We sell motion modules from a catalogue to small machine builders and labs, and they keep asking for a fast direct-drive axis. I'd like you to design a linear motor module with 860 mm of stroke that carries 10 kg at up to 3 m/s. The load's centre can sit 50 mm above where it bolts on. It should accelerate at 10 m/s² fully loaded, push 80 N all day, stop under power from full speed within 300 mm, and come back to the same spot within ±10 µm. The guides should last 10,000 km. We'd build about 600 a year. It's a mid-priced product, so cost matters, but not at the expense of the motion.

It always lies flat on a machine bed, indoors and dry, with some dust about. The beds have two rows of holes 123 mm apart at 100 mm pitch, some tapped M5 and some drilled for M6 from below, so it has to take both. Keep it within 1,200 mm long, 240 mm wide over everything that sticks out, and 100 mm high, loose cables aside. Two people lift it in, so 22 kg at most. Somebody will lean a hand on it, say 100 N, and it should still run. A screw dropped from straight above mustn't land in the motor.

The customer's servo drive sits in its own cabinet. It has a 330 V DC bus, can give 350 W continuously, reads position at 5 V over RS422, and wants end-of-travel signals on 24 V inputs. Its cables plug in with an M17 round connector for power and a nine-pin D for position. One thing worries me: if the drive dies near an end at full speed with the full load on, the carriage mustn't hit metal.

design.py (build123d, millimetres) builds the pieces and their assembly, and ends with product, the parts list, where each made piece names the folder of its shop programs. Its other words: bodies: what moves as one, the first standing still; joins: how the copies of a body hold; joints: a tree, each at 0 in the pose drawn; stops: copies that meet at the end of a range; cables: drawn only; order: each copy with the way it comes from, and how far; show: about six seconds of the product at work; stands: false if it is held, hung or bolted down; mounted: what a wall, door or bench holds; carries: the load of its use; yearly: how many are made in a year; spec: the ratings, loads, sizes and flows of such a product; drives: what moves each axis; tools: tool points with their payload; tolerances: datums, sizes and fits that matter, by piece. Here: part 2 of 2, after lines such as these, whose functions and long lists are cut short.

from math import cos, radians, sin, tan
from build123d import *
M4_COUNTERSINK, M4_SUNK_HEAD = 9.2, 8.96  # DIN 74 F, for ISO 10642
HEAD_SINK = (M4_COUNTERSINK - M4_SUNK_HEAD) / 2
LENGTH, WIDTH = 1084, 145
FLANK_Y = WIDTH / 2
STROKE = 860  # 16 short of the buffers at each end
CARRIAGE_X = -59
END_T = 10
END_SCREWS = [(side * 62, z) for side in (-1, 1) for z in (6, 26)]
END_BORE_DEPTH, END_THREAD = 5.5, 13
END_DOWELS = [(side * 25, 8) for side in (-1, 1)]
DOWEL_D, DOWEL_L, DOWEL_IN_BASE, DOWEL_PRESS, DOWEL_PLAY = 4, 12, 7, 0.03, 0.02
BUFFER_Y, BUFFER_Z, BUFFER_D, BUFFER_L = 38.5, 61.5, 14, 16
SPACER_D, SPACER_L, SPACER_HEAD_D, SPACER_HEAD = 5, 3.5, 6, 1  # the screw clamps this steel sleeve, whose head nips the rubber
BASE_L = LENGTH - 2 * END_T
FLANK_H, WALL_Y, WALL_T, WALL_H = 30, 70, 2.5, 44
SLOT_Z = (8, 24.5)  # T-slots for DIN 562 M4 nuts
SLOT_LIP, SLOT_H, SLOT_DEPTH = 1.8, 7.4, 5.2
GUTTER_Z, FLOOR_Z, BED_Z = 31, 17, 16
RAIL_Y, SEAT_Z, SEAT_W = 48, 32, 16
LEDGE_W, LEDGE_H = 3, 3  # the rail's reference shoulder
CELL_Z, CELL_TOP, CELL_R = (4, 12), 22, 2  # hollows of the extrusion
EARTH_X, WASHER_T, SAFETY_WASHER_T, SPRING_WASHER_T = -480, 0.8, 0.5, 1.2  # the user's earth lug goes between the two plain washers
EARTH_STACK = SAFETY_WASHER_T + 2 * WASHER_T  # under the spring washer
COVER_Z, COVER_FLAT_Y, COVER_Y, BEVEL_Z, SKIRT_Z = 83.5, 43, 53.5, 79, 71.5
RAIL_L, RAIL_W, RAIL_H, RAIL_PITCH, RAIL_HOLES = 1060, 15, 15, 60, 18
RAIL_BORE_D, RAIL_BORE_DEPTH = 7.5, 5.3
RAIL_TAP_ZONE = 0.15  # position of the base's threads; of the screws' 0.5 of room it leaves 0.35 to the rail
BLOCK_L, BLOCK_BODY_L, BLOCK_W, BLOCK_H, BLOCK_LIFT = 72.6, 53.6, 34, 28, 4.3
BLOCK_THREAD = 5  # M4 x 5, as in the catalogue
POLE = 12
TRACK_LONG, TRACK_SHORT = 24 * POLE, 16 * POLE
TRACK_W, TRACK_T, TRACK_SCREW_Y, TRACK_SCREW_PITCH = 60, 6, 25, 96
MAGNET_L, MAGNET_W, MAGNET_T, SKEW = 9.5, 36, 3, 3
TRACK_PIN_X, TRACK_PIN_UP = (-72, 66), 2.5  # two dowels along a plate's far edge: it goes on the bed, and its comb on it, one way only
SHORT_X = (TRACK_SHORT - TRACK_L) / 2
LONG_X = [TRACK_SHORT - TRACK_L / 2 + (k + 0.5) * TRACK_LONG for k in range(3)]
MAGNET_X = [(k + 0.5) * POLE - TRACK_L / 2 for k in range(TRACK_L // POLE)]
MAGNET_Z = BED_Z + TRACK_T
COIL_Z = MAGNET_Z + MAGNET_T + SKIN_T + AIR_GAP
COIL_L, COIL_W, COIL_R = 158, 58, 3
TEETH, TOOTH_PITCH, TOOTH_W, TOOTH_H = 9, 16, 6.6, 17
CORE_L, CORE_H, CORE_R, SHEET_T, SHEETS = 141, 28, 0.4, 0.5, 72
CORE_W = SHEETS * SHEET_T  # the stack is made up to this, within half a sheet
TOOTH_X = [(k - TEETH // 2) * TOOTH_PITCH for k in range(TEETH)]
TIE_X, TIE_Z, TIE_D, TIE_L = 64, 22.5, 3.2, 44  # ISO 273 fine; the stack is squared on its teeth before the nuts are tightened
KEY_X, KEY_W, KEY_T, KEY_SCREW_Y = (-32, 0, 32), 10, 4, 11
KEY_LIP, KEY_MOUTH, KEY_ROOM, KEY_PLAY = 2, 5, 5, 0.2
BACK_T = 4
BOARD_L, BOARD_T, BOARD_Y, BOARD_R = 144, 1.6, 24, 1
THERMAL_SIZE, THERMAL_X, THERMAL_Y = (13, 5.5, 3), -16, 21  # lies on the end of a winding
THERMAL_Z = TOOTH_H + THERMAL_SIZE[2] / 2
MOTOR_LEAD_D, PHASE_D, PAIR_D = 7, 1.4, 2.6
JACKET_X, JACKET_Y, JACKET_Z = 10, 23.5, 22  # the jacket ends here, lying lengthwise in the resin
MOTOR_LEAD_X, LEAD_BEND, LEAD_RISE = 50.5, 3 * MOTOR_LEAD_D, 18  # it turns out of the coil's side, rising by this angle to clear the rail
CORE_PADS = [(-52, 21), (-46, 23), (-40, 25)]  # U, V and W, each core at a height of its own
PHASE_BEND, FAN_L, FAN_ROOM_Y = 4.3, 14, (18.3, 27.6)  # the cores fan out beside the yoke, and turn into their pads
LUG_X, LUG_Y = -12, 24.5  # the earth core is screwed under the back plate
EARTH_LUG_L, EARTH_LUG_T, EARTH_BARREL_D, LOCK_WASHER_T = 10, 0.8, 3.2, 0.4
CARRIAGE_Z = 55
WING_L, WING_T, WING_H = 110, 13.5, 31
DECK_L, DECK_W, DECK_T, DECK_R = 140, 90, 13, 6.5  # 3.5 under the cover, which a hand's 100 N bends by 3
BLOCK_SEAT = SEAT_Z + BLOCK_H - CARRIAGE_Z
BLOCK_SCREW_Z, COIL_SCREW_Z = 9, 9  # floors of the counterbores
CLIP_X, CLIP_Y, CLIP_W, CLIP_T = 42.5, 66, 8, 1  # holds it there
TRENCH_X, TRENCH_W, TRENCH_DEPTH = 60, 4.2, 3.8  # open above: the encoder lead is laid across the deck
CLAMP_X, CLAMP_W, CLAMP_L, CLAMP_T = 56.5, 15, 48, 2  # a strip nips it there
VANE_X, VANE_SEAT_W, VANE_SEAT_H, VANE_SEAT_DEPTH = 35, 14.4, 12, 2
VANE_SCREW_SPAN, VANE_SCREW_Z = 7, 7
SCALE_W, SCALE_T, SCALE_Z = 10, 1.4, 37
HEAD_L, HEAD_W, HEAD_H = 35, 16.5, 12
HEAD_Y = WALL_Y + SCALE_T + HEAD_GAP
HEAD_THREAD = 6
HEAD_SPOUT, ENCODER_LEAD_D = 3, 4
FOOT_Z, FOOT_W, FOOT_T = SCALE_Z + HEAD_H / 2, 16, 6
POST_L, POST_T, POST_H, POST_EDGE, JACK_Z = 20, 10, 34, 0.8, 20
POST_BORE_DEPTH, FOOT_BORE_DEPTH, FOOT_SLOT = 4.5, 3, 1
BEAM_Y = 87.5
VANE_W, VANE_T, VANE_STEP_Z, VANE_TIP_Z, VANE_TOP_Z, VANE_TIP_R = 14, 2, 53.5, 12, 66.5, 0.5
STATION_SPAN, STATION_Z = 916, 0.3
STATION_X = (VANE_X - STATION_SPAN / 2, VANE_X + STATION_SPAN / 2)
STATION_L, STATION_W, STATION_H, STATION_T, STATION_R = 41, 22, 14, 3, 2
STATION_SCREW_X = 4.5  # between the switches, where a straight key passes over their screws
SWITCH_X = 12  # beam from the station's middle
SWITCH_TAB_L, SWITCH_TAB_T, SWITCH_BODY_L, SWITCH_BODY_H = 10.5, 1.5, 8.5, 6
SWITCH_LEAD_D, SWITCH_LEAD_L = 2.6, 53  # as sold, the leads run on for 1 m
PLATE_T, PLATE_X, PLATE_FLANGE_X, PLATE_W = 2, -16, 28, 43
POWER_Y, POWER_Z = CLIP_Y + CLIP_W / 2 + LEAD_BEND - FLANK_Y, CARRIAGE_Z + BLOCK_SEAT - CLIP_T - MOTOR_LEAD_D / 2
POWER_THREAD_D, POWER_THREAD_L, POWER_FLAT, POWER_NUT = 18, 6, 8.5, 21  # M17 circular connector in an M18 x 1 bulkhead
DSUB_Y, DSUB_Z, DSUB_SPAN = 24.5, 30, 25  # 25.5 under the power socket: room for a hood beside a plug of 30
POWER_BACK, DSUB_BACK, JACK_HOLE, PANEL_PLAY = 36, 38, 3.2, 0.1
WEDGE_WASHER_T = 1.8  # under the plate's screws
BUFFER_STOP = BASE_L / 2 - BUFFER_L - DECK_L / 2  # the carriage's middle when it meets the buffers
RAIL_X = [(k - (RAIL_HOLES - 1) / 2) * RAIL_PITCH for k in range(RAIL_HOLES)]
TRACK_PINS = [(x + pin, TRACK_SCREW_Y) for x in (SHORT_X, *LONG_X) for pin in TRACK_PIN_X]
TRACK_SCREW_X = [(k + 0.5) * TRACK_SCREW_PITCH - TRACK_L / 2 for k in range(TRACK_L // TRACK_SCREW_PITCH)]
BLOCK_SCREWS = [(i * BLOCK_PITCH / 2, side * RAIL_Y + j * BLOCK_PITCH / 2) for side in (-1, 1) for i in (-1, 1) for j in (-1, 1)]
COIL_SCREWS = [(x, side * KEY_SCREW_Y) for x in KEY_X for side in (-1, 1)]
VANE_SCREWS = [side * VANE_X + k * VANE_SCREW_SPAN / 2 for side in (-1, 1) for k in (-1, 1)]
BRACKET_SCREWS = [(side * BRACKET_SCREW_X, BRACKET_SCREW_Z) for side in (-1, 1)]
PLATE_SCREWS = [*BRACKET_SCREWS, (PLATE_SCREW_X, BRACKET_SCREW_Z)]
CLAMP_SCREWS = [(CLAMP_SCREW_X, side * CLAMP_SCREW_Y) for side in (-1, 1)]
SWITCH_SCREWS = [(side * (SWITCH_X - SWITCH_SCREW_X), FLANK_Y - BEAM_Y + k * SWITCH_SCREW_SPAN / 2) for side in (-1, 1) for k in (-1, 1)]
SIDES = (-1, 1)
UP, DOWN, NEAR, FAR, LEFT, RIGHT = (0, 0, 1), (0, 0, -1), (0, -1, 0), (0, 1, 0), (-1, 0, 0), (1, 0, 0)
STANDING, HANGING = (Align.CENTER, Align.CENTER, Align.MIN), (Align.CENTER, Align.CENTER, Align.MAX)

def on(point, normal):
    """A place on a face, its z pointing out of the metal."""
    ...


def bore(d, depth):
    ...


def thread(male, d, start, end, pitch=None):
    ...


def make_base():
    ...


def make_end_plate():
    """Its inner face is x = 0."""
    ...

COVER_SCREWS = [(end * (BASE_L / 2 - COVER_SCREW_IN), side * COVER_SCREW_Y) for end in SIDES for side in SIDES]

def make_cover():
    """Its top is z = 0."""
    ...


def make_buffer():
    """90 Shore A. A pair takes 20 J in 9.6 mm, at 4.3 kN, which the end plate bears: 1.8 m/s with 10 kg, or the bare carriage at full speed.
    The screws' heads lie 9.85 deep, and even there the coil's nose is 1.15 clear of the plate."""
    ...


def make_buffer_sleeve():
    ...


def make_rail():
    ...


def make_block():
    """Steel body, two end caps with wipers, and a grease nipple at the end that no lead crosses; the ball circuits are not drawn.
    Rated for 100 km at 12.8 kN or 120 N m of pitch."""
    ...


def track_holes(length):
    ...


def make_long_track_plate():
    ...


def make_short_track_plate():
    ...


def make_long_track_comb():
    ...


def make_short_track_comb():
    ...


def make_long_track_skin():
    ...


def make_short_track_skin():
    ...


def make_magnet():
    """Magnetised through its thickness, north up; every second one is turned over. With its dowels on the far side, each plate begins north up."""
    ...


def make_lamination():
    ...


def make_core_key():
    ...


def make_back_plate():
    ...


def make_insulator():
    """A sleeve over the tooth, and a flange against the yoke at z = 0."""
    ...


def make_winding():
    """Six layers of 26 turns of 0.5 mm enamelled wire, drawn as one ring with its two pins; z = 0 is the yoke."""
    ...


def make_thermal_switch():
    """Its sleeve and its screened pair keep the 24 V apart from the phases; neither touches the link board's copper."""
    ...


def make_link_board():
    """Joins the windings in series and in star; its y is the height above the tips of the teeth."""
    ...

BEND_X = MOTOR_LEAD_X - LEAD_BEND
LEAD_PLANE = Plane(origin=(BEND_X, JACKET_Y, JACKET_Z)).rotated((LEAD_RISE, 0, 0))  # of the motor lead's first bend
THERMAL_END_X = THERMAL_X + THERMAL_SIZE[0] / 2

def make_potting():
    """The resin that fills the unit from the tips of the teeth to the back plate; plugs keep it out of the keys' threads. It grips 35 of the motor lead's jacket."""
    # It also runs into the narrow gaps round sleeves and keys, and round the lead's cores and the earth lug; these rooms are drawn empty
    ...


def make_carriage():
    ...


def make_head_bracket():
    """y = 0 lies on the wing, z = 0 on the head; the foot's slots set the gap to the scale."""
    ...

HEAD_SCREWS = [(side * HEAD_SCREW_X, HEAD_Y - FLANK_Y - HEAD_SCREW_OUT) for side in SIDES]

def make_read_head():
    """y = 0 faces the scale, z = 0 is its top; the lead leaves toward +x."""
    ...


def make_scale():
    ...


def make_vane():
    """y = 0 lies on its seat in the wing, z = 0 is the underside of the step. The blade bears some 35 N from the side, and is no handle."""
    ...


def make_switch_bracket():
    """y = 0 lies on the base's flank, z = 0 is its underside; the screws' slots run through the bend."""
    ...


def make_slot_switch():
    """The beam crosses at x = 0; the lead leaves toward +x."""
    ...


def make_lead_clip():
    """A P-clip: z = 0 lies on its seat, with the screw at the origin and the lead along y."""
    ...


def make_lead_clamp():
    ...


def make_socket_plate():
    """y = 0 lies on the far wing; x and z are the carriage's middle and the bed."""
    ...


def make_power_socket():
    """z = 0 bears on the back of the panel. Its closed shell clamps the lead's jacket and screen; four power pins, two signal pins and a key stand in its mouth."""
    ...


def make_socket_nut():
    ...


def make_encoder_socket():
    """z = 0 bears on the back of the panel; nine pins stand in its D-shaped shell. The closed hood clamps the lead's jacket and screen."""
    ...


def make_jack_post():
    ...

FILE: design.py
def make_ring_lug():
    """Its barrel points toward -x."""
    with BuildPart() as lug:
        Cylinder(3, EARTH_LUG_T, align=STANDING)
        Box(6, 3, EARTH_LUG_T, align=(Align.MAX, Align.CENTER, Align.MIN))
        with Locations(on((-EARTH_LUG_L / 2, 0, EARTH_BARREL_D / 2), LEFT)):
            Cylinder(EARTH_BARREL_D / 2, EARTH_LUG_L / 2, align=STANDING)
        Hole(3.2 / 2)
    return lug.part


def make_lock_washer():
    # DIN 6798 A M3. Its teeth bite through the anodising; it is drawn pressed flat and without them
    with BuildPart() as washer:
        Cylinder(3, LOCK_WASHER_T, align=STANDING)
        Hole(3.2 / 2)
    return washer.part


# ---------------------------------------------------------------- standard parts
def hex_socket(top, across, depth):
    with BuildPart() as key:
        with BuildSketch(Plane.XY.offset(top)):
            RegularPolygon(across / 2, 6, major_radius=False)
        extrude(amount=-depth)
    return key.part


def make_cap_screw(d, length):
    """ISO 4762"""
    head, key = {3: (5.5, 2.5), 4: (7, 3), 5: (8.5, 4)}[d]
    with BuildPart() as screw:
        Cylinder(head / 2, d, align=STANDING)
        chamfer(screw.edges().sort_by(Axis.Z)[-1], d / 10)
        Cylinder(d / 2, length, align=HANGING)
        add(hex_socket(d, key, 0.55 * d), mode=Mode.SUBTRACT)
    return screw.part


def make_button_screw(d, length):
    """ISO 7380"""
    head, key = 1.9 * d, {3: 2, 4: 2.5}[d]
    with BuildPart() as screw:
        Cylinder(head / 2, 0.55 * d, align=STANDING)
        fillet(screw.edges().sort_by(Axis.Z)[-1], 0.47 * d)
        Cylinder(d / 2, length, align=HANGING)
        add(hex_socket(0.55 * d, key, d / 3), mode=Mode.SUBTRACT)
    return screw.part


def make_countersunk_screw(length):
    """ISO 10642 M4"""
    with BuildPart() as screw:
        Cone(2, M4_SUNK_HEAD / 2, M4_SUNK_HEAD / 2 - 2, align=HANGING)
        Cylinder(2, length, align=HANGING)
        add(hex_socket(0, 2.5, 1.8), mode=Mode.SUBTRACT)
    return screw.part


def make_tie_rod():
    with BuildPart() as rod:
        Cylinder(1.5, TIE_L, align=HANGING)
    return rod.part


def make_tie_nut():
    """ISO 4032 M3"""
    with BuildPart() as nut:
        with BuildSketch():
            RegularPolygon(5.5 / 2, 6, major_radius=False)
            Circle(1.5, mode=Mode.SUBTRACT)
        extrude(amount=2.4)
    return nut.part


def make_slot_nut():
    """DIN 562 M4"""
    with BuildPart() as nut:
        Box(7, 7, 2.2, align=HANGING)
        chamfer(nut.edges().filter_by(Axis.X), 0.4)
        bore(4, 2.2)
    return nut.part


def make_washer():
    """ISO 7089 M4"""
    with BuildPart() as washer:
        Cylinder(4.5, WASHER_T, align=STANDING)
        Hole(4.3 / 2)
    return washer.part


def make_safety_washer():
    # DIN 9250 S 4, a small dished spring with ribbed faces, drawn pressed flat and smooth
    with BuildPart() as washer:
        Cylinder(3.5, SAFETY_WASHER_T, align=STANDING)
        Hole(4.3 / 2)
    return washer.part


def make_spring_washer():
    # DIN 7980 4, drawn pressed flat and without its split
    with BuildPart() as washer:
        Cylinder(3.5, SPRING_WASHER_T, align=STANDING)
        Hole(4.1 / 2)
    return washer.part


def make_wedge_washer():
    # DIN 25201 M4, a glued pair with cams between and teeth outside, drawn as one smooth ring
    with BuildPart() as washer:
        Cylinder(3.8, WEDGE_WASHER_T, align=STANDING)
        Hole(4.4 / 2)
    return washer.part


def make_dowel():
    """ISO 2338"""
    with BuildPart() as dowel:
        Cylinder(DOWEL_D / 2, DOWEL_L, align=STANDING)
        chamfer(dowel.edges().filter_by(GeomType.CIRCLE), 0.4)
    return dowel.part


# ---------------------------------------------------------------- assembly
if __name__ == "__main__":
    slide = Pos(CARRIAGE_X, 0, 0)
    deck = slide * Pos(0, 0, CARRIAGE_Z)
    coil = slide * Pos(0, 0, COIL_Z)
    head = slide * Pos(0, -HEAD_Y, FOOT_Z)
    sockets = slide * Pos(0, FLANK_Y, 0)
    ends = [Pos(-BASE_L / 2, 0, 0), Pos(BASE_L / 2, 0, 0) * Rot(0, 0, 180)]
    stations = [Pos(x, -FLANK_Y, STATION_Z) for x in STATION_X]
    station_screws = [x + side * STATION_SCREW_X for x in STATION_X for side in SIDES]
    earth = coil * on((LUG_X, LUG_Y, CORE_H), DOWN) * Rot(0, 0, 180)

    end_plate, buffer, dowel, rail, block = make_end_plate(), make_buffer(), make_dowel(), make_rail(), make_block()
    long_plate, long_comb, long_skin, magnet = make_long_track_plate(), make_long_track_comb(), make_long_track_skin(), make_magnet()
    lamination, key, insulator, winding = make_lamination(), make_core_key(), make_insulator(), make_winding()
    tie_rod, tie_nut, slot_nut, safety_washer = make_tie_rod(), make_tie_nut(), make_slot_nut(), make_safety_washer()
    washer, wedge_washer = make_washer(), make_wedge_washer()
    station, switch, jack_post, sleeve = make_switch_bracket(), make_slot_switch(), make_jack_post(), make_buffer_sleeve()
    cap = {size: make_cap_screw(*size) for size in ((3, 5), (3, 6), (3, 8), (4, 8), (4, 12), (4, 16), (5, 16))}
    button = {size: make_button_screw(*size) for size in ((3, 4), (3, 8), (3, 10), (4, 8), (4, 10), (4, 12))}
    sunk = {length: make_countersunk_screw(length) for length in (10, 12)}

    assembly = Compound(children=[
        Location() * make_base(),  # Base-1
        *[end * end_plate for end in ends],  # End plate
        *[end * on((DOWEL_IN_BASE, y, z), LEFT) * dowel for end in ends for y, z in END_DOWELS],  # Dowel
        *[end * on((END_BORE_DEPTH - END_T, y, z), LEFT) * cap[5, 16] for end in ends for y, z in END_SCREWS],  # End screw
        *[end * on((0, side * BUFFER_Y, BUFFER_Z), RIGHT) * buffer for end in ends for side in SIDES],  # Buffer
        *[end * on((0, side * BUFFER_Y, BUFFER_Z), RIGHT) * sleeve for end in ends for side in SIDES],  # Buffer sleeve
        *[end * on((SPACER_L + SPACER_HEAD, side * BUFFER_Y, BUFFER_Z), RIGHT) * button[3, 10] for end in ends for side in SIDES],  # Buffer screw
        Pos(0, 0, COVER_Z) * make_cover(),  # Cover-1
        *[Pos(x, y, COVER_Z - HEAD_SINK) * sunk[12] for x, y in COVER_SCREWS],  # Cover screw
        *[Pos(0, side * RAIL_Y, SEAT_Z) * rail for side in SIDES],  # Rail
        *[Pos(x, side * RAIL_Y, SEAT_Z + RAIL_H - RAIL_BORE_DEPTH) * cap[4, 16] for side in SIDES for x in RAIL_X],  # Rail screw
        Pos(SHORT_X, 0, BED_Z) * make_short_track_plate(),  # Short track plate-1
        *[Pos(x, 0, BED_Z) * long_plate for x in LONG_X],  # Long track plate
        *[Pos(x, y, MAGNET_Z + TRACK_PIN_UP - DOWEL_L) * dowel for x, y in TRACK_PINS],  # Track dowel
        Pos(SHORT_X, 0, MAGNET_Z) * make_short_track_comb(),  # Short track comb-1
        *[Pos(x, 0, MAGNET_Z) * long_comb for x in LONG_X],  # Long track comb
        *[Pos(x, 0, MAGNET_Z + MAGNET_T / 2) * Rot(0, 0, SKEW) * Rot(0, 180 * (k % 2), 0) * magnet for k, x in enumerate(MAGNET_X)],  # Magnet
        Pos(SHORT_X, 0, MAGNET_Z + MAGNET_T) * make_short_track_skin(),  # Short track skin-1
        *[Pos(x, 0, MAGNET_Z + MAGNET_T) * long_skin for x in LONG_X],  # Long track skin
        *[Pos(x, side * TRACK_SCREW_Y, MAGNET_Z) * button[4, 12] for x in TRACK_SCREW_X for side in SIDES],  # Track screw
        Pos(0, -WALL_Y, SCALE_Z) * make_scale(),  # Scale-1
        *[place * station for place in stations],  # Switch bracket
        *[on((x, -FLANK_Y - STATION_T, SLOT_Z[0]), NEAR) * safety_washer for x in station_screws],  # Safety washer
        *[on((x, -FLANK_Y - STATION_T - SAFETY_WASHER_T, SLOT_Z[0]), NEAR) * button[4, 8] for x in station_screws],  # Station screw
        *[on((x, SLOT_LIP - FLANK_Y, SLOT_Z[0]), NEAR) * slot_nut for x in station_screws],  # Slot nut
        *[place * Pos(side * SWITCH_X, FLANK_Y - BEAM_Y, STATION_T) * Rot(0, 0, 90 - 90 * side) * switch for place in stations for side in SIDES],  # Slot switch
        *[place * Pos(x, y, STATION_T + SWITCH_TAB_T) * button[3, 4] for place in stations for x, y in SWITCH_SCREWS],  # Switch screw
        on((EARTH_X, FLANK_Y - SLOT_LIP, SLOT_Z[0]), FAR) * slot_nut,  # Slot nut-5
        on((EARTH_X, FLANK_Y, SLOT_Z[0]), FAR) * safety_washer,  # Safety washer-5
        *[on((EARTH_X, FLANK_Y + SAFETY_WASHER_T + k * WASHER_T, SLOT_Z[0]), FAR) * washer for k in range(2)],  # Earth washer
        on((EARTH_X, FLANK_Y + EARTH_STACK, SLOT_Z[0]), FAR) * make_spring_washer(),  # Spring washer-1
        on((EARTH_X, FLANK_Y + EARTH_STACK + SPRING_WASHER_T, SLOT_Z[0]), FAR) * button[4, 8],  # Base earth screw-1

        deck * make_carriage(),  # Carriage-1
        *[slide * Pos(0, side * RAIL_Y, SEAT_Z) * block for side in SIDES],  # Block
        *[deck * Pos(x, y, BLOCK_SCREW_Z) * cap[4, 8] for x, y in BLOCK_SCREWS],  # Block screw
        *[coil * Pos(0, CORE_W / 2 - k * SHEET_T, 0) * Rot(90, 0, 0) * lamination for k in range(SHEETS)],  # Lamination
        *[coil * on((side * TIE_X, TIE_L / 2, TIE_Z), FAR) * tie_rod for side in SIDES],  # Tie rod
        *[coil * on((side * TIE_X, way[1] * CORE_W / 2, TIE_Z), way) * tie_nut for way in (FAR, NEAR) for side in SIDES],  # Tie nut
        *[coil * Pos(x, 0, CORE_H - KEY_LIP) * key for x in KEY_X],  # Core key
        coil * Pos(0, 0, CORE_H) * make_back_plate(),  # Back plate-1
        *[coil * Pos(x, 0, CORE_H + BACK_T - HEAD_SINK) * sunk[10] for x in KEY_X],  # Back plate screw
        *[coil * Pos(x, 0, TOOTH_H) * insulator for x in TOOTH_X],  # Insulator
        *[coil * Pos(x, 0, TOOTH_H) * winding for x in TOOTH_X],  # Winding
        coil * Pos(THERMAL_X, THERMAL_Y, THERMAL_Z) * make_thermal_switch(),  # Thermal switch-1
        coil * Pos(0, BOARD_Y + BOARD_T, 0) * Rot(90, 0, 0) * make_link_board(),  # Link board-1
        coil * make_potting(),  # Potting-1
        *[deck * Pos(x, y, COIL_SCREW_Z) * cap[4, 16] for x, y in COIL_SCREWS],  # Coil screw
        slide * Pos(0, -FLANK_Y, FOOT_Z) * make_head_bracket(),  # Head bracket-1
        *[deck * on((x, POST_BORE_DEPTH - POST_T - FLANK_Y, z), NEAR) * cap[4, 12] for x, z in BRACKET_SCREWS],  # Bracket screw
        head * make_read_head(),  # Read head-1
        *[head * Pos(x, y, FOOT_T - FOOT_BORE_DEPTH) * cap[3, 8] for x, y in HEAD_SCREWS],  # Head screw
        slide * Pos(VANE_X, VANE_SEAT_DEPTH - FLANK_Y, VANE_STEP_Z) * make_vane(),  # Vane-1
        *[deck * on((x, VANE_SEAT_DEPTH - VANE_T - FLANK_Y, VANE_SCREW_Z), NEAR) * cap[3, 6] for x in VANE_SCREWS[2:]],  # Vane screw
        deck * Pos(CLIP_X, CLIP_Y, BLOCK_SEAT) * make_lead_clip(),  # Lead clip-1
        deck * Pos(CLAMP_X, 0, DECK_T) * make_lead_clamp(),  # Lead clamp-1
        *[deck * Pos(x, y, DECK_T + CLAMP_T) * button[3, 8] for x, y in CLAMP_SCREWS],  # Clamp screw
        deck * on((CLIP_X, CLIP_Y, BLOCK_SEAT - 2 * CLIP_T), DOWN) * button[3, 8],  # Clamp screw-3
        sockets * make_socket_plate(),  # Socket plate-1
        *[deck * on((x, FLANK_Y + PLATE_T, z), FAR) * wedge_washer for x, z in PLATE_SCREWS],  # Socket plate washer
        *[deck * on((x, FLANK_Y + PLATE_T + WEDGE_WASHER_T, z), FAR) * button[4, 10] for x, z in PLATE_SCREWS],  # Socket plate screw
        sockets * on((PLATE_X + PLATE_T, POWER_Y, POWER_Z), LEFT) * make_power_socket(),  # Power socket-1
        sockets * on((PLATE_X, POWER_Y, POWER_Z), LEFT) * make_socket_nut(),  # Socket nut-1
        sockets * on((PLATE_X + PLATE_T, DSUB_Y, DSUB_Z), LEFT) * make_encoder_socket(),  # Encoder socket-1
        *[sockets * on((PLATE_X, DSUB_Y + side * DSUB_SPAN / 2, DSUB_Z), LEFT) * jack_post for side in SIDES],  # Jack post
        earth * make_lock_washer(),  # Lock washer-1
        earth * Pos(0, 0, LOCK_WASHER_T) * make_ring_lug(),  # Ring lug-1
        earth * Pos(0, 0, LOCK_WASHER_T + EARTH_LUG_T) * cap[3, 5],  # Carriage earth screw-1
    ])


# ---------------------------------------------------------------- product
def copies(piece, last, first=1):
    return [f"{piece}-{k}" for k in range(first, last + 1)]


def put(names, way=UP, travel=30):
    return {"put": [names] if isinstance(names, str) else names, "from": list(way), "travel": travel}


def made(material, finish):
    return {"material": material, "finish": finish}


def screw(size, finish="stainless steel"):
    return {"bought": size, "finish": finish}


def moving(x, y, z, way):
    """A point of a lead on the carriage."""
    return ["carriage", [CARRIAGE_X + x, y, z], list(way)]


ANODISED = "#d6d7db anodised aluminium"
GUIDE = "linear ball guide size 15, rail 1060 and one long block"
MADE = {
    "Base": made("aluminium 6063-T6", ANODISED),
    "End plate": made("aluminium 6061-T6", ANODISED),
    "Cover": made("aluminium 6063-T6", ANODISED),
    "Buffer": made("rubber NBR", "black rubber"),
    "Long track plate": made("mild steel S235", "nickel"),
    "Short track plate": made("mild steel S235", "nickel"),
    "Long track comb": made("acetal (POM)", "black plastic"),
    "Short track comb": made("acetal (POM)", "black plastic"),
    "Long track skin": made("stainless steel 304", "stainless steel"),
    "Short track skin": made("stainless steel 304", "stainless steel"),
    "Switch bracket": made("steel DC01", "zinc steel"),
    "Carriage": made("aluminium 6061-T6", ANODISED),
    "Lamination": made("electrical steel M400-50A", "steel"),  # insulated on both faces
    "Core key": made("mild steel S235", "steel"),
    "Back plate": made("aluminium 6061-T6", "#1c1c1e anodised aluminium"),
    "Insulator": made("PBT-GF30 V0", "#e6e0cc plastic"),
    "Link board": made("FR4", "green"),
    "Head bracket": made("aluminium 6061-T6", ANODISED),
    "Vane": made("stainless steel 304", "stainless steel"),
    "Lead clamp": made("stainless steel 304", "stainless steel"),
    "Socket plate": made("steel DC01", "zinc steel"),
}
BOUGHT = {
    # Catalogue holes, 4.5 with a counterbore of 7.5; the rail is ordered with all of them within a position zone of 0.3
    "Rail": {"bought": GUIDE, "material": "bearing steel 100Cr6", "finish": "steel", "grams": 1540},
    "Block": {"bought": GUIDE, "material": "bearing steel 100Cr6", "finish": "steel", "grams": 240,
              "threads": [thread(False, 4, (x, y + RAIL_Y, BLOCK_H), (x, y + RAIL_Y, BLOCK_H - BLOCK_THREAD)) for x, y in BLOCK_SCREWS[:4]]},
    "Magnet": {"bought": "linear motor magnet NdFeB N42SH 36 x 9.5 x 3, nickel-plated", "finish": "nickel", "grams": 7.7},
    "Winding": {"bought": "linear motor winding, self-bonded enamelled copper 0.5, 156 turns, 1.4 ohm, 1.9 A", "material": "copper", "finish": "copper", "grams": 28},
    "Thermal switch": {"bought": "thermal switch 120 C, normally closed, 24 V 1 A, in a reinforced insulating sleeve, 4 kV", "finish": "white plastic", "grams": 1},
    "Potting": {"bought": "filled epoxy potting resin, class F", "material": "resin", "finish": "black plastic", "grams": 135},
    "Scale": {"bought": "magnetic scale tape 10 x 1.4, 2 mm poles, self-adhesive, with stainless cover strip", "finish": "#cfd0d5 stainless steel", "grams": 55},
    "Read head": {"bought": "magnetic encoder read head 1 um, RS422, index at every pole, 5 V 40 mA, IP67", "finish": ANODISED, "grams": 25,
                  "threads": [thread(False, 3, (x, y, 0), (x, y, -HEAD_THREAD)) for x, y in HEAD_SCREWS]},
    "Slot switch": {"bought": "slot photoelectric sensor, 5 mm gap, 24 V 15 mA, NPN, with lead", "finish": "#c4c5ca plastic", "grams": 4},
    "Power socket": {"bought": "bulkhead cable connector M17, 3 + PE 630 V 8 A and 2 signal pins, closed earthed metal shell with cable clamp, IP67", "finish": "nickel", "grams": 45,
                     "threads": [thread(True, POWER_THREAD_D, (0, 0, 0), (0, 0, POWER_THREAD_L), 1)]},
    "Socket nut": {"bought": "lock nut M18x1, 21 across flats", "finish": "nickel", "grams": 3, "threads": [thread(False, POWER_THREAD_D, (0, 0, 0), (0, 0, 3), 1)]},
    "Encoder socket": {"bought": "D-sub connector DE-9, pins, in a closed screened hood with cable clamp and M3 nuts", "finish": "nickel", "grams": 25,
                       "threads": [thread(False, 3, (side * DSUB_SPAN / 2, 0, 0), (side * DSUB_SPAN / 2, 0, -5)) for side in SIDES]},
    "Jack post": {"bought": "D-sub jack post M3 x 6", "finish": "nickel", "grams": 1, "threads": [thread(True, 3, (0, 0, 0), (0, 0, -6))]},
    "Ring lug": {"bought": "ring terminal M3, 0.5 mm2", "material": "copper", "finish": "tin", "grams": 0.5},
    "Lock washer": {"bought": "serrated lock washer DIN 6798 A M3", "material": "spring steel", "finish": "zinc steel"},
    "Safety washer": {"bought": "ribbed safety washer DIN 9250 S 4", "material": "spring steel", "finish": "zinc steel"},
    "Spring washer": {"bought": "spring lock washer DIN 7980 M4", "material": "spring steel", "finish": "zinc steel"},
    "Socket plate washer": {"bought": "wedge lock washer pair DIN 25201 M4, 7.6 x 1.8", "material": "stainless steel 316", "finish": "stainless steel"},
    "Lead clip": {"bought": "P-clip for 7 mm cable, M3", "material": "PA6", "finish": "black plastic", "grams": 0.5},
    "Buffer sleeve": {"bought": "headed spacer sleeve for M3, 5 x 3.5, head 6 x 1", "material": "free-cutting steel 11SMnPb30", "finish": "zinc steel"},
    "Slot nut": {"bought": "square nut DIN 562 M4", "finish": "zinc steel", "grams": 0.7, "threads": [thread(False, 4, (0, 0, 0), (0, 0, -2.2))]},
    "Dowel": {"bought": "ISO2338 4x12"},
    "Track dowel": {"bought": "ISO2338 4x12"},
    "Tie rod": {"bought": "ROD M3x44"},
    "Tie nut": {"bought": "ISO4032 M3"},
    "Earth washer": {"bought": "ISO7089 M4"},
    # The carriage reverses hard, so screws go in with medium threadlocker. Station, earth and socket plate screws have lock washers instead; switch screws go in dry.
    "End screw": screw("ISO4762 M5x16", "blackened steel"),
    "Buffer screw": screw("ISO7380 M3x10", "blackened steel"),
    "Cover screw": screw("ISO10642 M4x12", "blackened steel"),
    "Rail screw": screw("ISO4762 M4x16", "blackened steel"),
    "Block screw": screw("ISO4762 M4x8", "blackened steel"),
    "Coil screw": screw("ISO4762 M4x16", "blackened steel"),
    "Back plate screw": screw("ISO10642 M4x10", "blackened steel"),
    "Bracket screw": screw("ISO4762 M4x12", "blackened steel"),
    "Head screw": screw("ISO4762 M3x8", "blackened steel"),
    "Track screw": screw("ISO7380 M4x12"),
    "Station screw": screw("ISO7380 M4x8"),
    "Switch screw": screw("ISO7380 M3x4"),
    "Clamp screw": screw("ISO7380 M3x8"),
    "Vane screw": screw("ISO4762 M3x6"),
    "Socket plate screw": screw("ISO7380 M4x10"),
    "Base earth screw": screw("ISO7380 M4x8"),
    "Carriage earth screw": screw("ISO4762 M3x5"),
}

SHORT_MAGNETS, LONG_MAGNETS = TRACK_SHORT // POLE, TRACK_LONG // POLE
TRACKS = [("Short track plate-1", copies("Track dowel", 2), "Short track comb-1", copies("Magnet", SHORT_MAGNETS), "Short track skin-1")] + [
    (f"Long track plate-{k}", copies("Track dowel", 2 * k + 2, 2 * k + 1), f"Long track comb-{k}",
     copies("Magnet", SHORT_MAGNETS + k * LONG_MAGNETS, SHORT_MAGNETS + (k - 1) * LONG_MAGNETS + 1), f"Long track skin-{k}") for k in (1, 2, 3)]
INSULATORS, WINDINGS = copies("Insulator", TEETH), copies("Winding", TEETH)

COIL_STEPS = [
    {"put": ["Lamination-1"]},
    put(copies("Tie rod", 2), NEAR, 50),
    put(copies("Tie nut", 2), FAR, 10),
    *[put(name, NEAR, 45) for name in copies("Lamination", SHEETS, 2)],
    put(copies("Tie nut", 4, 3), NEAR, 10),
    put(copies("Core key", 3), NEAR, 40),
    put("Back plate-1"),
    put(copies("Back plate screw", 3)),
    put("Lock washer-1", DOWN),
    put("Ring lug-1", DOWN),
    put("Carriage earth screw-1", DOWN),
    put(INSULATORS, DOWN, 25),
    put(WINDINGS, DOWN, 25),
    put("Thermal switch-1", FAR, 15),
    put("Link board-1", FAR, 10),
    {"put": ["Potting-1"], "in_place": "poured"},
]
CARRIAGE_STEPS = [
    {"put": ["Carriage-1"]},
    {"group": "coil unit", "steps": COIL_STEPS},
    put("@coil unit", DOWN),
    put(copies("Coil screw", 6)),
    put("Lead clip-1", DOWN),
    put("Clamp screw-3", DOWN),
    put(copies("Block", 2), DOWN),
    put(copies("Block screw", 8), UP, 40),  # the far block's are tightened once it runs on its rail
]

TRACK_STEPS = [[{"group": f"track {k}", "steps": [{"put": [plate]}, put(dowels, UP, 15), put(comb, UP, 10), put(magnets, UP, 10), put(skin, UP, 10)]},
                put(f"@track {k}", UP, 40)] for k, (plate, dowels, comb, magnets, skin) in enumerate(TRACKS, 1)]
SHORT_SCREWS = len(track_holes(TRACK_SHORT))
ORDER = [
    {"put": ["Base-1"]},
    put(copies("Dowel", 2), LEFT, 15),
    put(copies("Dowel", 4, 3), RIGHT, 15),
    put(copies("Rail", 2)),
    put(copies("Rail screw", 2 * RAIL_HOLES)),
    *sum(TRACK_STEPS[1:], []),
    put(copies("Track screw", 2 * len(TRACK_SCREW_X), SHORT_SCREWS + 1), UP, 40),
    {"group": "carriage", "steps": CARRIAGE_STEPS},
    # The short track is still out, so both blocks are on their rails before the magnets pull on the coil.
    put("@carriage", LEFT, LENGTH / 2 + CARRIAGE_X + COIL_L / 2),
    *TRACK_STEPS[0],
    put(copies("Track screw", SHORT_SCREWS), UP, 40),
    put("Scale-1", NEAR, 10),  # only now, when no loose magnet can wipe it
    {"group": "head", "steps": [{"put": ["Head bracket-1"]}, put("Read head-1", DOWN, 10), put(copies("Head screw", 2), UP, 45)]},
    put("@head", NEAR),
    put(copies("Bracket screw", 2), NEAR),
    put("Vane-1", NEAR),
    put(copies("Vane screw", 2), NEAR),
    put("Lead clamp-1"),
    put(copies("Clamp screw", 2)),
    {"group": "sockets", "steps": [{"put": ["Socket plate-1"]}, put("Power socket-1", RIGHT), put("Socket nut-1", LEFT),
                                   put("Encoder socket-1", RIGHT), put(copies("Jack post", 2), LEFT)]},
    put("@sockets", FAR),
    put(copies("Socket plate washer", len(PLATE_SCREWS)), FAR, 50),
    put(copies("Socket plate screw", len(PLATE_SCREWS)), FAR, 50),
    put(["Slot nut-1", "Slot nut-2", "Slot nut-5"], LEFT, 150),
    put(copies("Slot nut", 4, 3), RIGHT, 70),
    *[step for k, (out, way) in enumerate(((LEFT, RIGHT), (RIGHT, LEFT))) for step in (
        {"group": f"end {k + 1}", "steps": [{"put": [f"End plate-{k + 1}"]}, put(copies("Buffer", 2 * k + 2, 2 * k + 1), way),
                                            put(copies("Buffer sleeve", 2 * k + 2, 2 * k + 1), way),
                                            put(copies("Buffer screw", 2 * k + 2, 2 * k + 1), way)]},
        put(f"@end {k + 1}", out), put(copies("End screw", 4 * k + 4, 4 * k + 1), out))],
    put(copies("Switch bracket", 2), NEAR),
    put(copies("Safety washer", 4), NEAR),
    put(copies("Station screw", 4), NEAR),
    put(copies("Slot switch", 4), NEAR),
    put(copies("Switch screw", 8)),
    put("Safety washer-5", FAR),
    put("Earth washer-1", FAR),
    put("Earth washer-2", FAR),
    put("Spring washer-1", FAR),
    put("Base earth screw-1", FAR),
    put("Cover-1"),
    put(copies("Cover screw", 4)),
]

JACKET_END, PHASE_Y = COIL_Z + JACKET_Z, BOARD_Y - PHASE_BEND
PHASE_STARTS, EARTH_START, PAIR_START = [(-1.6, -1.4), (-2.1, 0.3), (-1.1, 1.8)], (0.9, 1.8), (1, -0.7)  # y and z within the jacket
HEAD_LEAD_Y, TRENCH_LEAD_Z = -HEAD_Y - HEAD_W / 2, CARRIAGE_Z + DECK_T - TRENCH_DEPTH + ENCODER_LEAD_D / 2
# The encoder lead rises behind the vane, passes under the near wing's corner to the trench, and drops beside the far wing
ENCODER_RISE = [(34, -79, 41, (3, 0, 2)), (48, -73, 48, (3, 2, 1)), (59, -61, 58, (1, 3, 4))]
ENCODER_DROP = [(TRENCH_X, 76, 55, (0, 4, -3)), (50, 95, 36, (-3, 2, -3))]


def in_bend(angle):
    """A point of the motor lead's first bend."""
    a = radians(angle)
    x, y, z = LEAD_PLANE.from_local_coords((LEAD_BEND * sin(a), LEAD_BEND * (1 - cos(a))))
    return moving(x, y, COIL_Z + z, LEAD_PLANE.x_dir * cos(a) + LEAD_PLANE.y_dir * sin(a))


def core(d, finish, start, *points):
    """A core of the motor lead, from the jacket's end."""
    return {"d": d, "finish": finish, "through": [moving(JACKET_X, JACKET_Y + start[0], JACKET_END + start[1], LEFT), *points]}


product = {
    "name": "Linear motor module",
    "yearly": 600,
    "pieces": {**{name: {"folder": name.lower().replace(" ", "_"), **piece} for name, piece in MADE.items()}, **BOUGHT},
    "bodies": {
        "frame": ["Base-1"],
        "carriage": ["Carriage-1", *copies("Block", 2), *copies("Block screw", 8), *copies("Lamination", SHEETS), *copies("Tie rod", 2),
                     *copies("Tie nut", 4), *copies("Core key", 3), "Back plate-1", *copies("Back plate screw", 3), *INSULATORS, *WINDINGS,
                     "Thermal switch-1", "Link board-1", "Potting-1", *copies("Coil screw", 6), "Head bracket-1", *copies("Bracket screw", 2),
                     "Read head-1", *copies("Head screw", 2), "Vane-1", *copies("Vane screw", 2), "Socket plate-1", *copies("Socket plate screw", len(PLATE_SCREWS)),
                     *copies("Socket plate washer", len(PLATE_SCREWS)), "Lead clip-1", "Lead clamp-1", *copies("Clamp screw", 3),
                     "Power socket-1", "Socket nut-1", "Encoder socket-1", *copies("Jack post", 2), "Lock washer-1", "Ring lug-1",
                     "Carriage earth screw-1"],
    },
    "joins": [
        *[[dowel, "Base-1", "press"] for dowel in copies("Dowel", 4)],
        *[[dowel, plate, "press"] for plate, dowels, *_ in TRACKS for dowel in dowels],
        *[[magnet, other, "glue"] for plate, _, _, magnets, skin in TRACKS for magnet in magnets for other in (plate, skin)],
        ["Scale-1", "Base-1", "glue"],
        *[[name, "Link board-1", "solder"] for name in WINDINGS],
        *[[name, "Potting-1", "glue"] for name in (*INSULATORS, *WINDINGS, "Thermal switch-1", "Link board-1", "Back plate-1")],
    ],
    # From buffer to buffer: the stroke and the overtravel at each end
    "joints": [{"name": "travel", "type": "slide", "on": "frame", "moves": "carriage", "at": [CARRIAGE_X, 0, SEAT_Z + RAIL_H], "axis": [1, 0, 0],
                "range": [-BUFFER_STOP - CARRIAGE_X, BUFFER_STOP - CARRIAGE_X]}],
    "stops": [{"joint": "travel", "at": -BUFFER_STOP - CARRIAGE_X, "between": ["Carriage-1", "Buffer-1"]},
              {"joint": "travel", "at": BUFFER_STOP - CARRIAGE_X, "between": ["Carriage-1", "Buffer-3"]}],
    # 49.5 N/A at 1.9 A continuous and 5 A peak; 121 V of back EMF at full speed; 60 W of loss leave by the back plate, the carriage and the tool plate.
    "drives": [{"joint": "travel", "by": ["Magnet-40", "Winding-5"], "rated": 94.1, "peak": 247.5, "speed": 3000, "brake": False}],
    "tools": [{"on": "Carriage-1", "at": [CARRIAGE_X, 0, CARRIAGE_Z + WING_H], "payload_kg": 10}],
    "carries": [{"on": ["Carriage-1"], "newtons": 100}],
    # The rails' tap holes are drilled in the setting that mills their seats, their shoulders and the base's ends; each is placed from these, not from its neighbour.
    "tolerances": {"Base": {"general": "ISO 2768-mK",
                            "datums": [[0, -RAIL_Y, SEAT_Z], [0, RAIL_W / 2 - RAIL_Y, SEAT_Z + LEDGE_H / 2], [-BASE_L / 2, 0, BED_Z / 2]],
                            "features": [{"at": [x, side * RAIL_Y, (SEAT_Z + CELL_TOP) / 2], "position": RAIL_TAP_ZONE} for side in SIDES for x in RAIL_X]}},
    # Supply. The servo drive and the controller stand in a cabinet of their own, and reach the sockets through the user's cable chain.
    #   330 V DC bus of the drive, 1.9 A rms, 5 A rms peak: power socket pins 1 to 3, motor lead, link board, three windings a phase, star point.
    #   24 V 10 mA of the drive's temperature input: the power socket's signal pins, the motor lead's screened pair, thermal switch.
    #   5 V 40 mA of the drive's encoder port: encoder socket, encoder lead (5 V, 0 V, A, B and Z in pairs, shield), read head.
    #   24 V 60 mA of the controller: one flying lead to each slot switch, which opens when dark. The two limits go to the drive, which latches them and brakes.
    #   Earth: the power socket's PE pin, shell and screens; the motor lead's earth core; the lug in the resin; the back plate; by bare faces and screws the
    #   core and the carriage. The plated socket plate is bonded by its three screws, in bare threads. The base has its own earth screw. Toothed or ribbed washers lie under all these.
    #   Protection: the cabinet has the 6 A mains breaker and the 1 A fuse of the 24 V; the drive limits the current, and stops when the thermal switch opens.
    # Stopping. There is no holding brake, so the module lies flat, and the machine's guard keeps hands from the carriage.
    #   Stop button (category 1, SS1) or loss of mains: the drive brakes with peak thrust, 0.15 s and 230 mm from 3 m/s with 10 kg; safe torque off follows at 0.2 s.
    #   Fault of the drive: its dynamic brake relay drops and shorts the phases through 4 ohm each, which holds back with 90 to 120 N above 1 m/s.
    #   With 10 kg the ramp toward an end is set to 12 m/s2 at most; a fault at the worst moment then leaves up to 18 J for the buffers' 20.
    # Coil and head come with their sockets on their leads. Both leads are laid into open ways, and nothing is threaded.
    "cables": [
        {"d": MOTOR_LEAD_D, "finish": "black rubber", "through": [
            moving(JACKET_X, JACKET_Y, JACKET_END, RIGHT),
            *[in_bend(angle) for angle in (0, 30, 60, 90)],
            moving(MOTOR_LEAD_X, JACKET_Y + LEAD_BEND * (cos(radians(LEAD_RISE)) + sin(radians(LEAD_RISE))), POWER_Z, FAR),
            moving(MOTOR_LEAD_X, CLIP_Y + CLIP_W / 2, POWER_Z, FAR),
            moving(BEND_X + LEAD_BEND * cos(radians(45)), FLANK_Y + POWER_Y - LEAD_BEND * (1 - sin(radians(45))), POWER_Z, (-1, 1, 0)),
            moving(BEND_X, FLANK_Y + POWER_Y, POWER_Z, LEFT),
            moving(PLATE_X + PLATE_T + POWER_BACK, FLANK_Y + POWER_Y, POWER_Z, LEFT)]},
        *[core(PHASE_D, "black plastic", start, moving(JACKET_X - FAN_L, PHASE_Y, COIL_Z + z, LEFT),
               moving(x + PHASE_BEND, PHASE_Y, COIL_Z + z, LEFT), moving(x, BOARD_Y, COIL_Z + z, FAR)) for start, (x, z) in zip(PHASE_STARTS, CORE_PADS)],
        core(PHASE_D, "#7fae2e plastic", EARTH_START, moving(LUG_X + EARTH_LUG_L, LUG_Y, COIL_Z + CORE_H - LOCK_WASHER_T - EARTH_BARREL_D / 2, LEFT)),
        core(PAIR_D, "white plastic", PAIR_START, moving(THERMAL_END_X, THERMAL_Y + 1, COIL_Z + THERMAL_Z, LEFT)),
        {"d": ENCODER_LEAD_D, "finish": "#b9babf rubber", "through": [
            moving(HEAD_L / 2 + HEAD_SPOUT, HEAD_LEAD_Y, SCALE_Z, RIGHT),
            *[moving(*point) for point in ENCODER_RISE],
            *[moving(TRENCH_X, side * (DECK_W / 2 - 1), TRENCH_LEAD_Z, FAR) for side in SIDES],
            *[moving(*point) for point in ENCODER_DROP],
            moving(PLATE_X + PLATE_T + DSUB_BACK, FLANK_Y + DSUB_Y, DSUB_Z, LEFT)]},
        *[{"d": SWITCH_LEAD_D, "finish": "#d9d9dc rubber", "through": [
            ["frame", [x + side * (SWITCH_X + SWITCH_BODY_L + run), -BEAM_Y, STATION_Z + STATION_T + SWITCH_BODY_H / 2], [side, 0, 0]] for run in (0, SWITCH_LEAD_L)]}
          for x in STATION_X for side in SIDES],
    ],
    "order": ORDER,
    "show": [{"move": {"travel": -STROKE / 2 - CARRIAGE_X}, "seconds": 1},
             {"move": {"travel": STROKE / 2 - CARRIAGE_X}, "seconds": 1.2},
             *[{"move": {"travel": STROKE / 2 - k * STROKE / 4 - CARRIAGE_X}, "seconds": 0.7} for k in (1, 2, 3, 4)],
             {"move": {"travel": 0}, "seconds": 1}],
    "stands": False,
    "mounted": ["Base-1"],
    # The magnets pull on all sheets of the core; the load stands in the middle of the deck, where the coil screws hand it on
    "spec": {"size": [LENGTH, None, CARRIAGE_Z + WING_H], "grams": 19000, "volts": 330, "watts": 350,
             "loads": [{"on": "Carriage-1", "newtons": 900, "way": list(DOWN), "at": [CARRIAGE_X, 0, CARRIAGE_Z + DECK_T]}]},
}
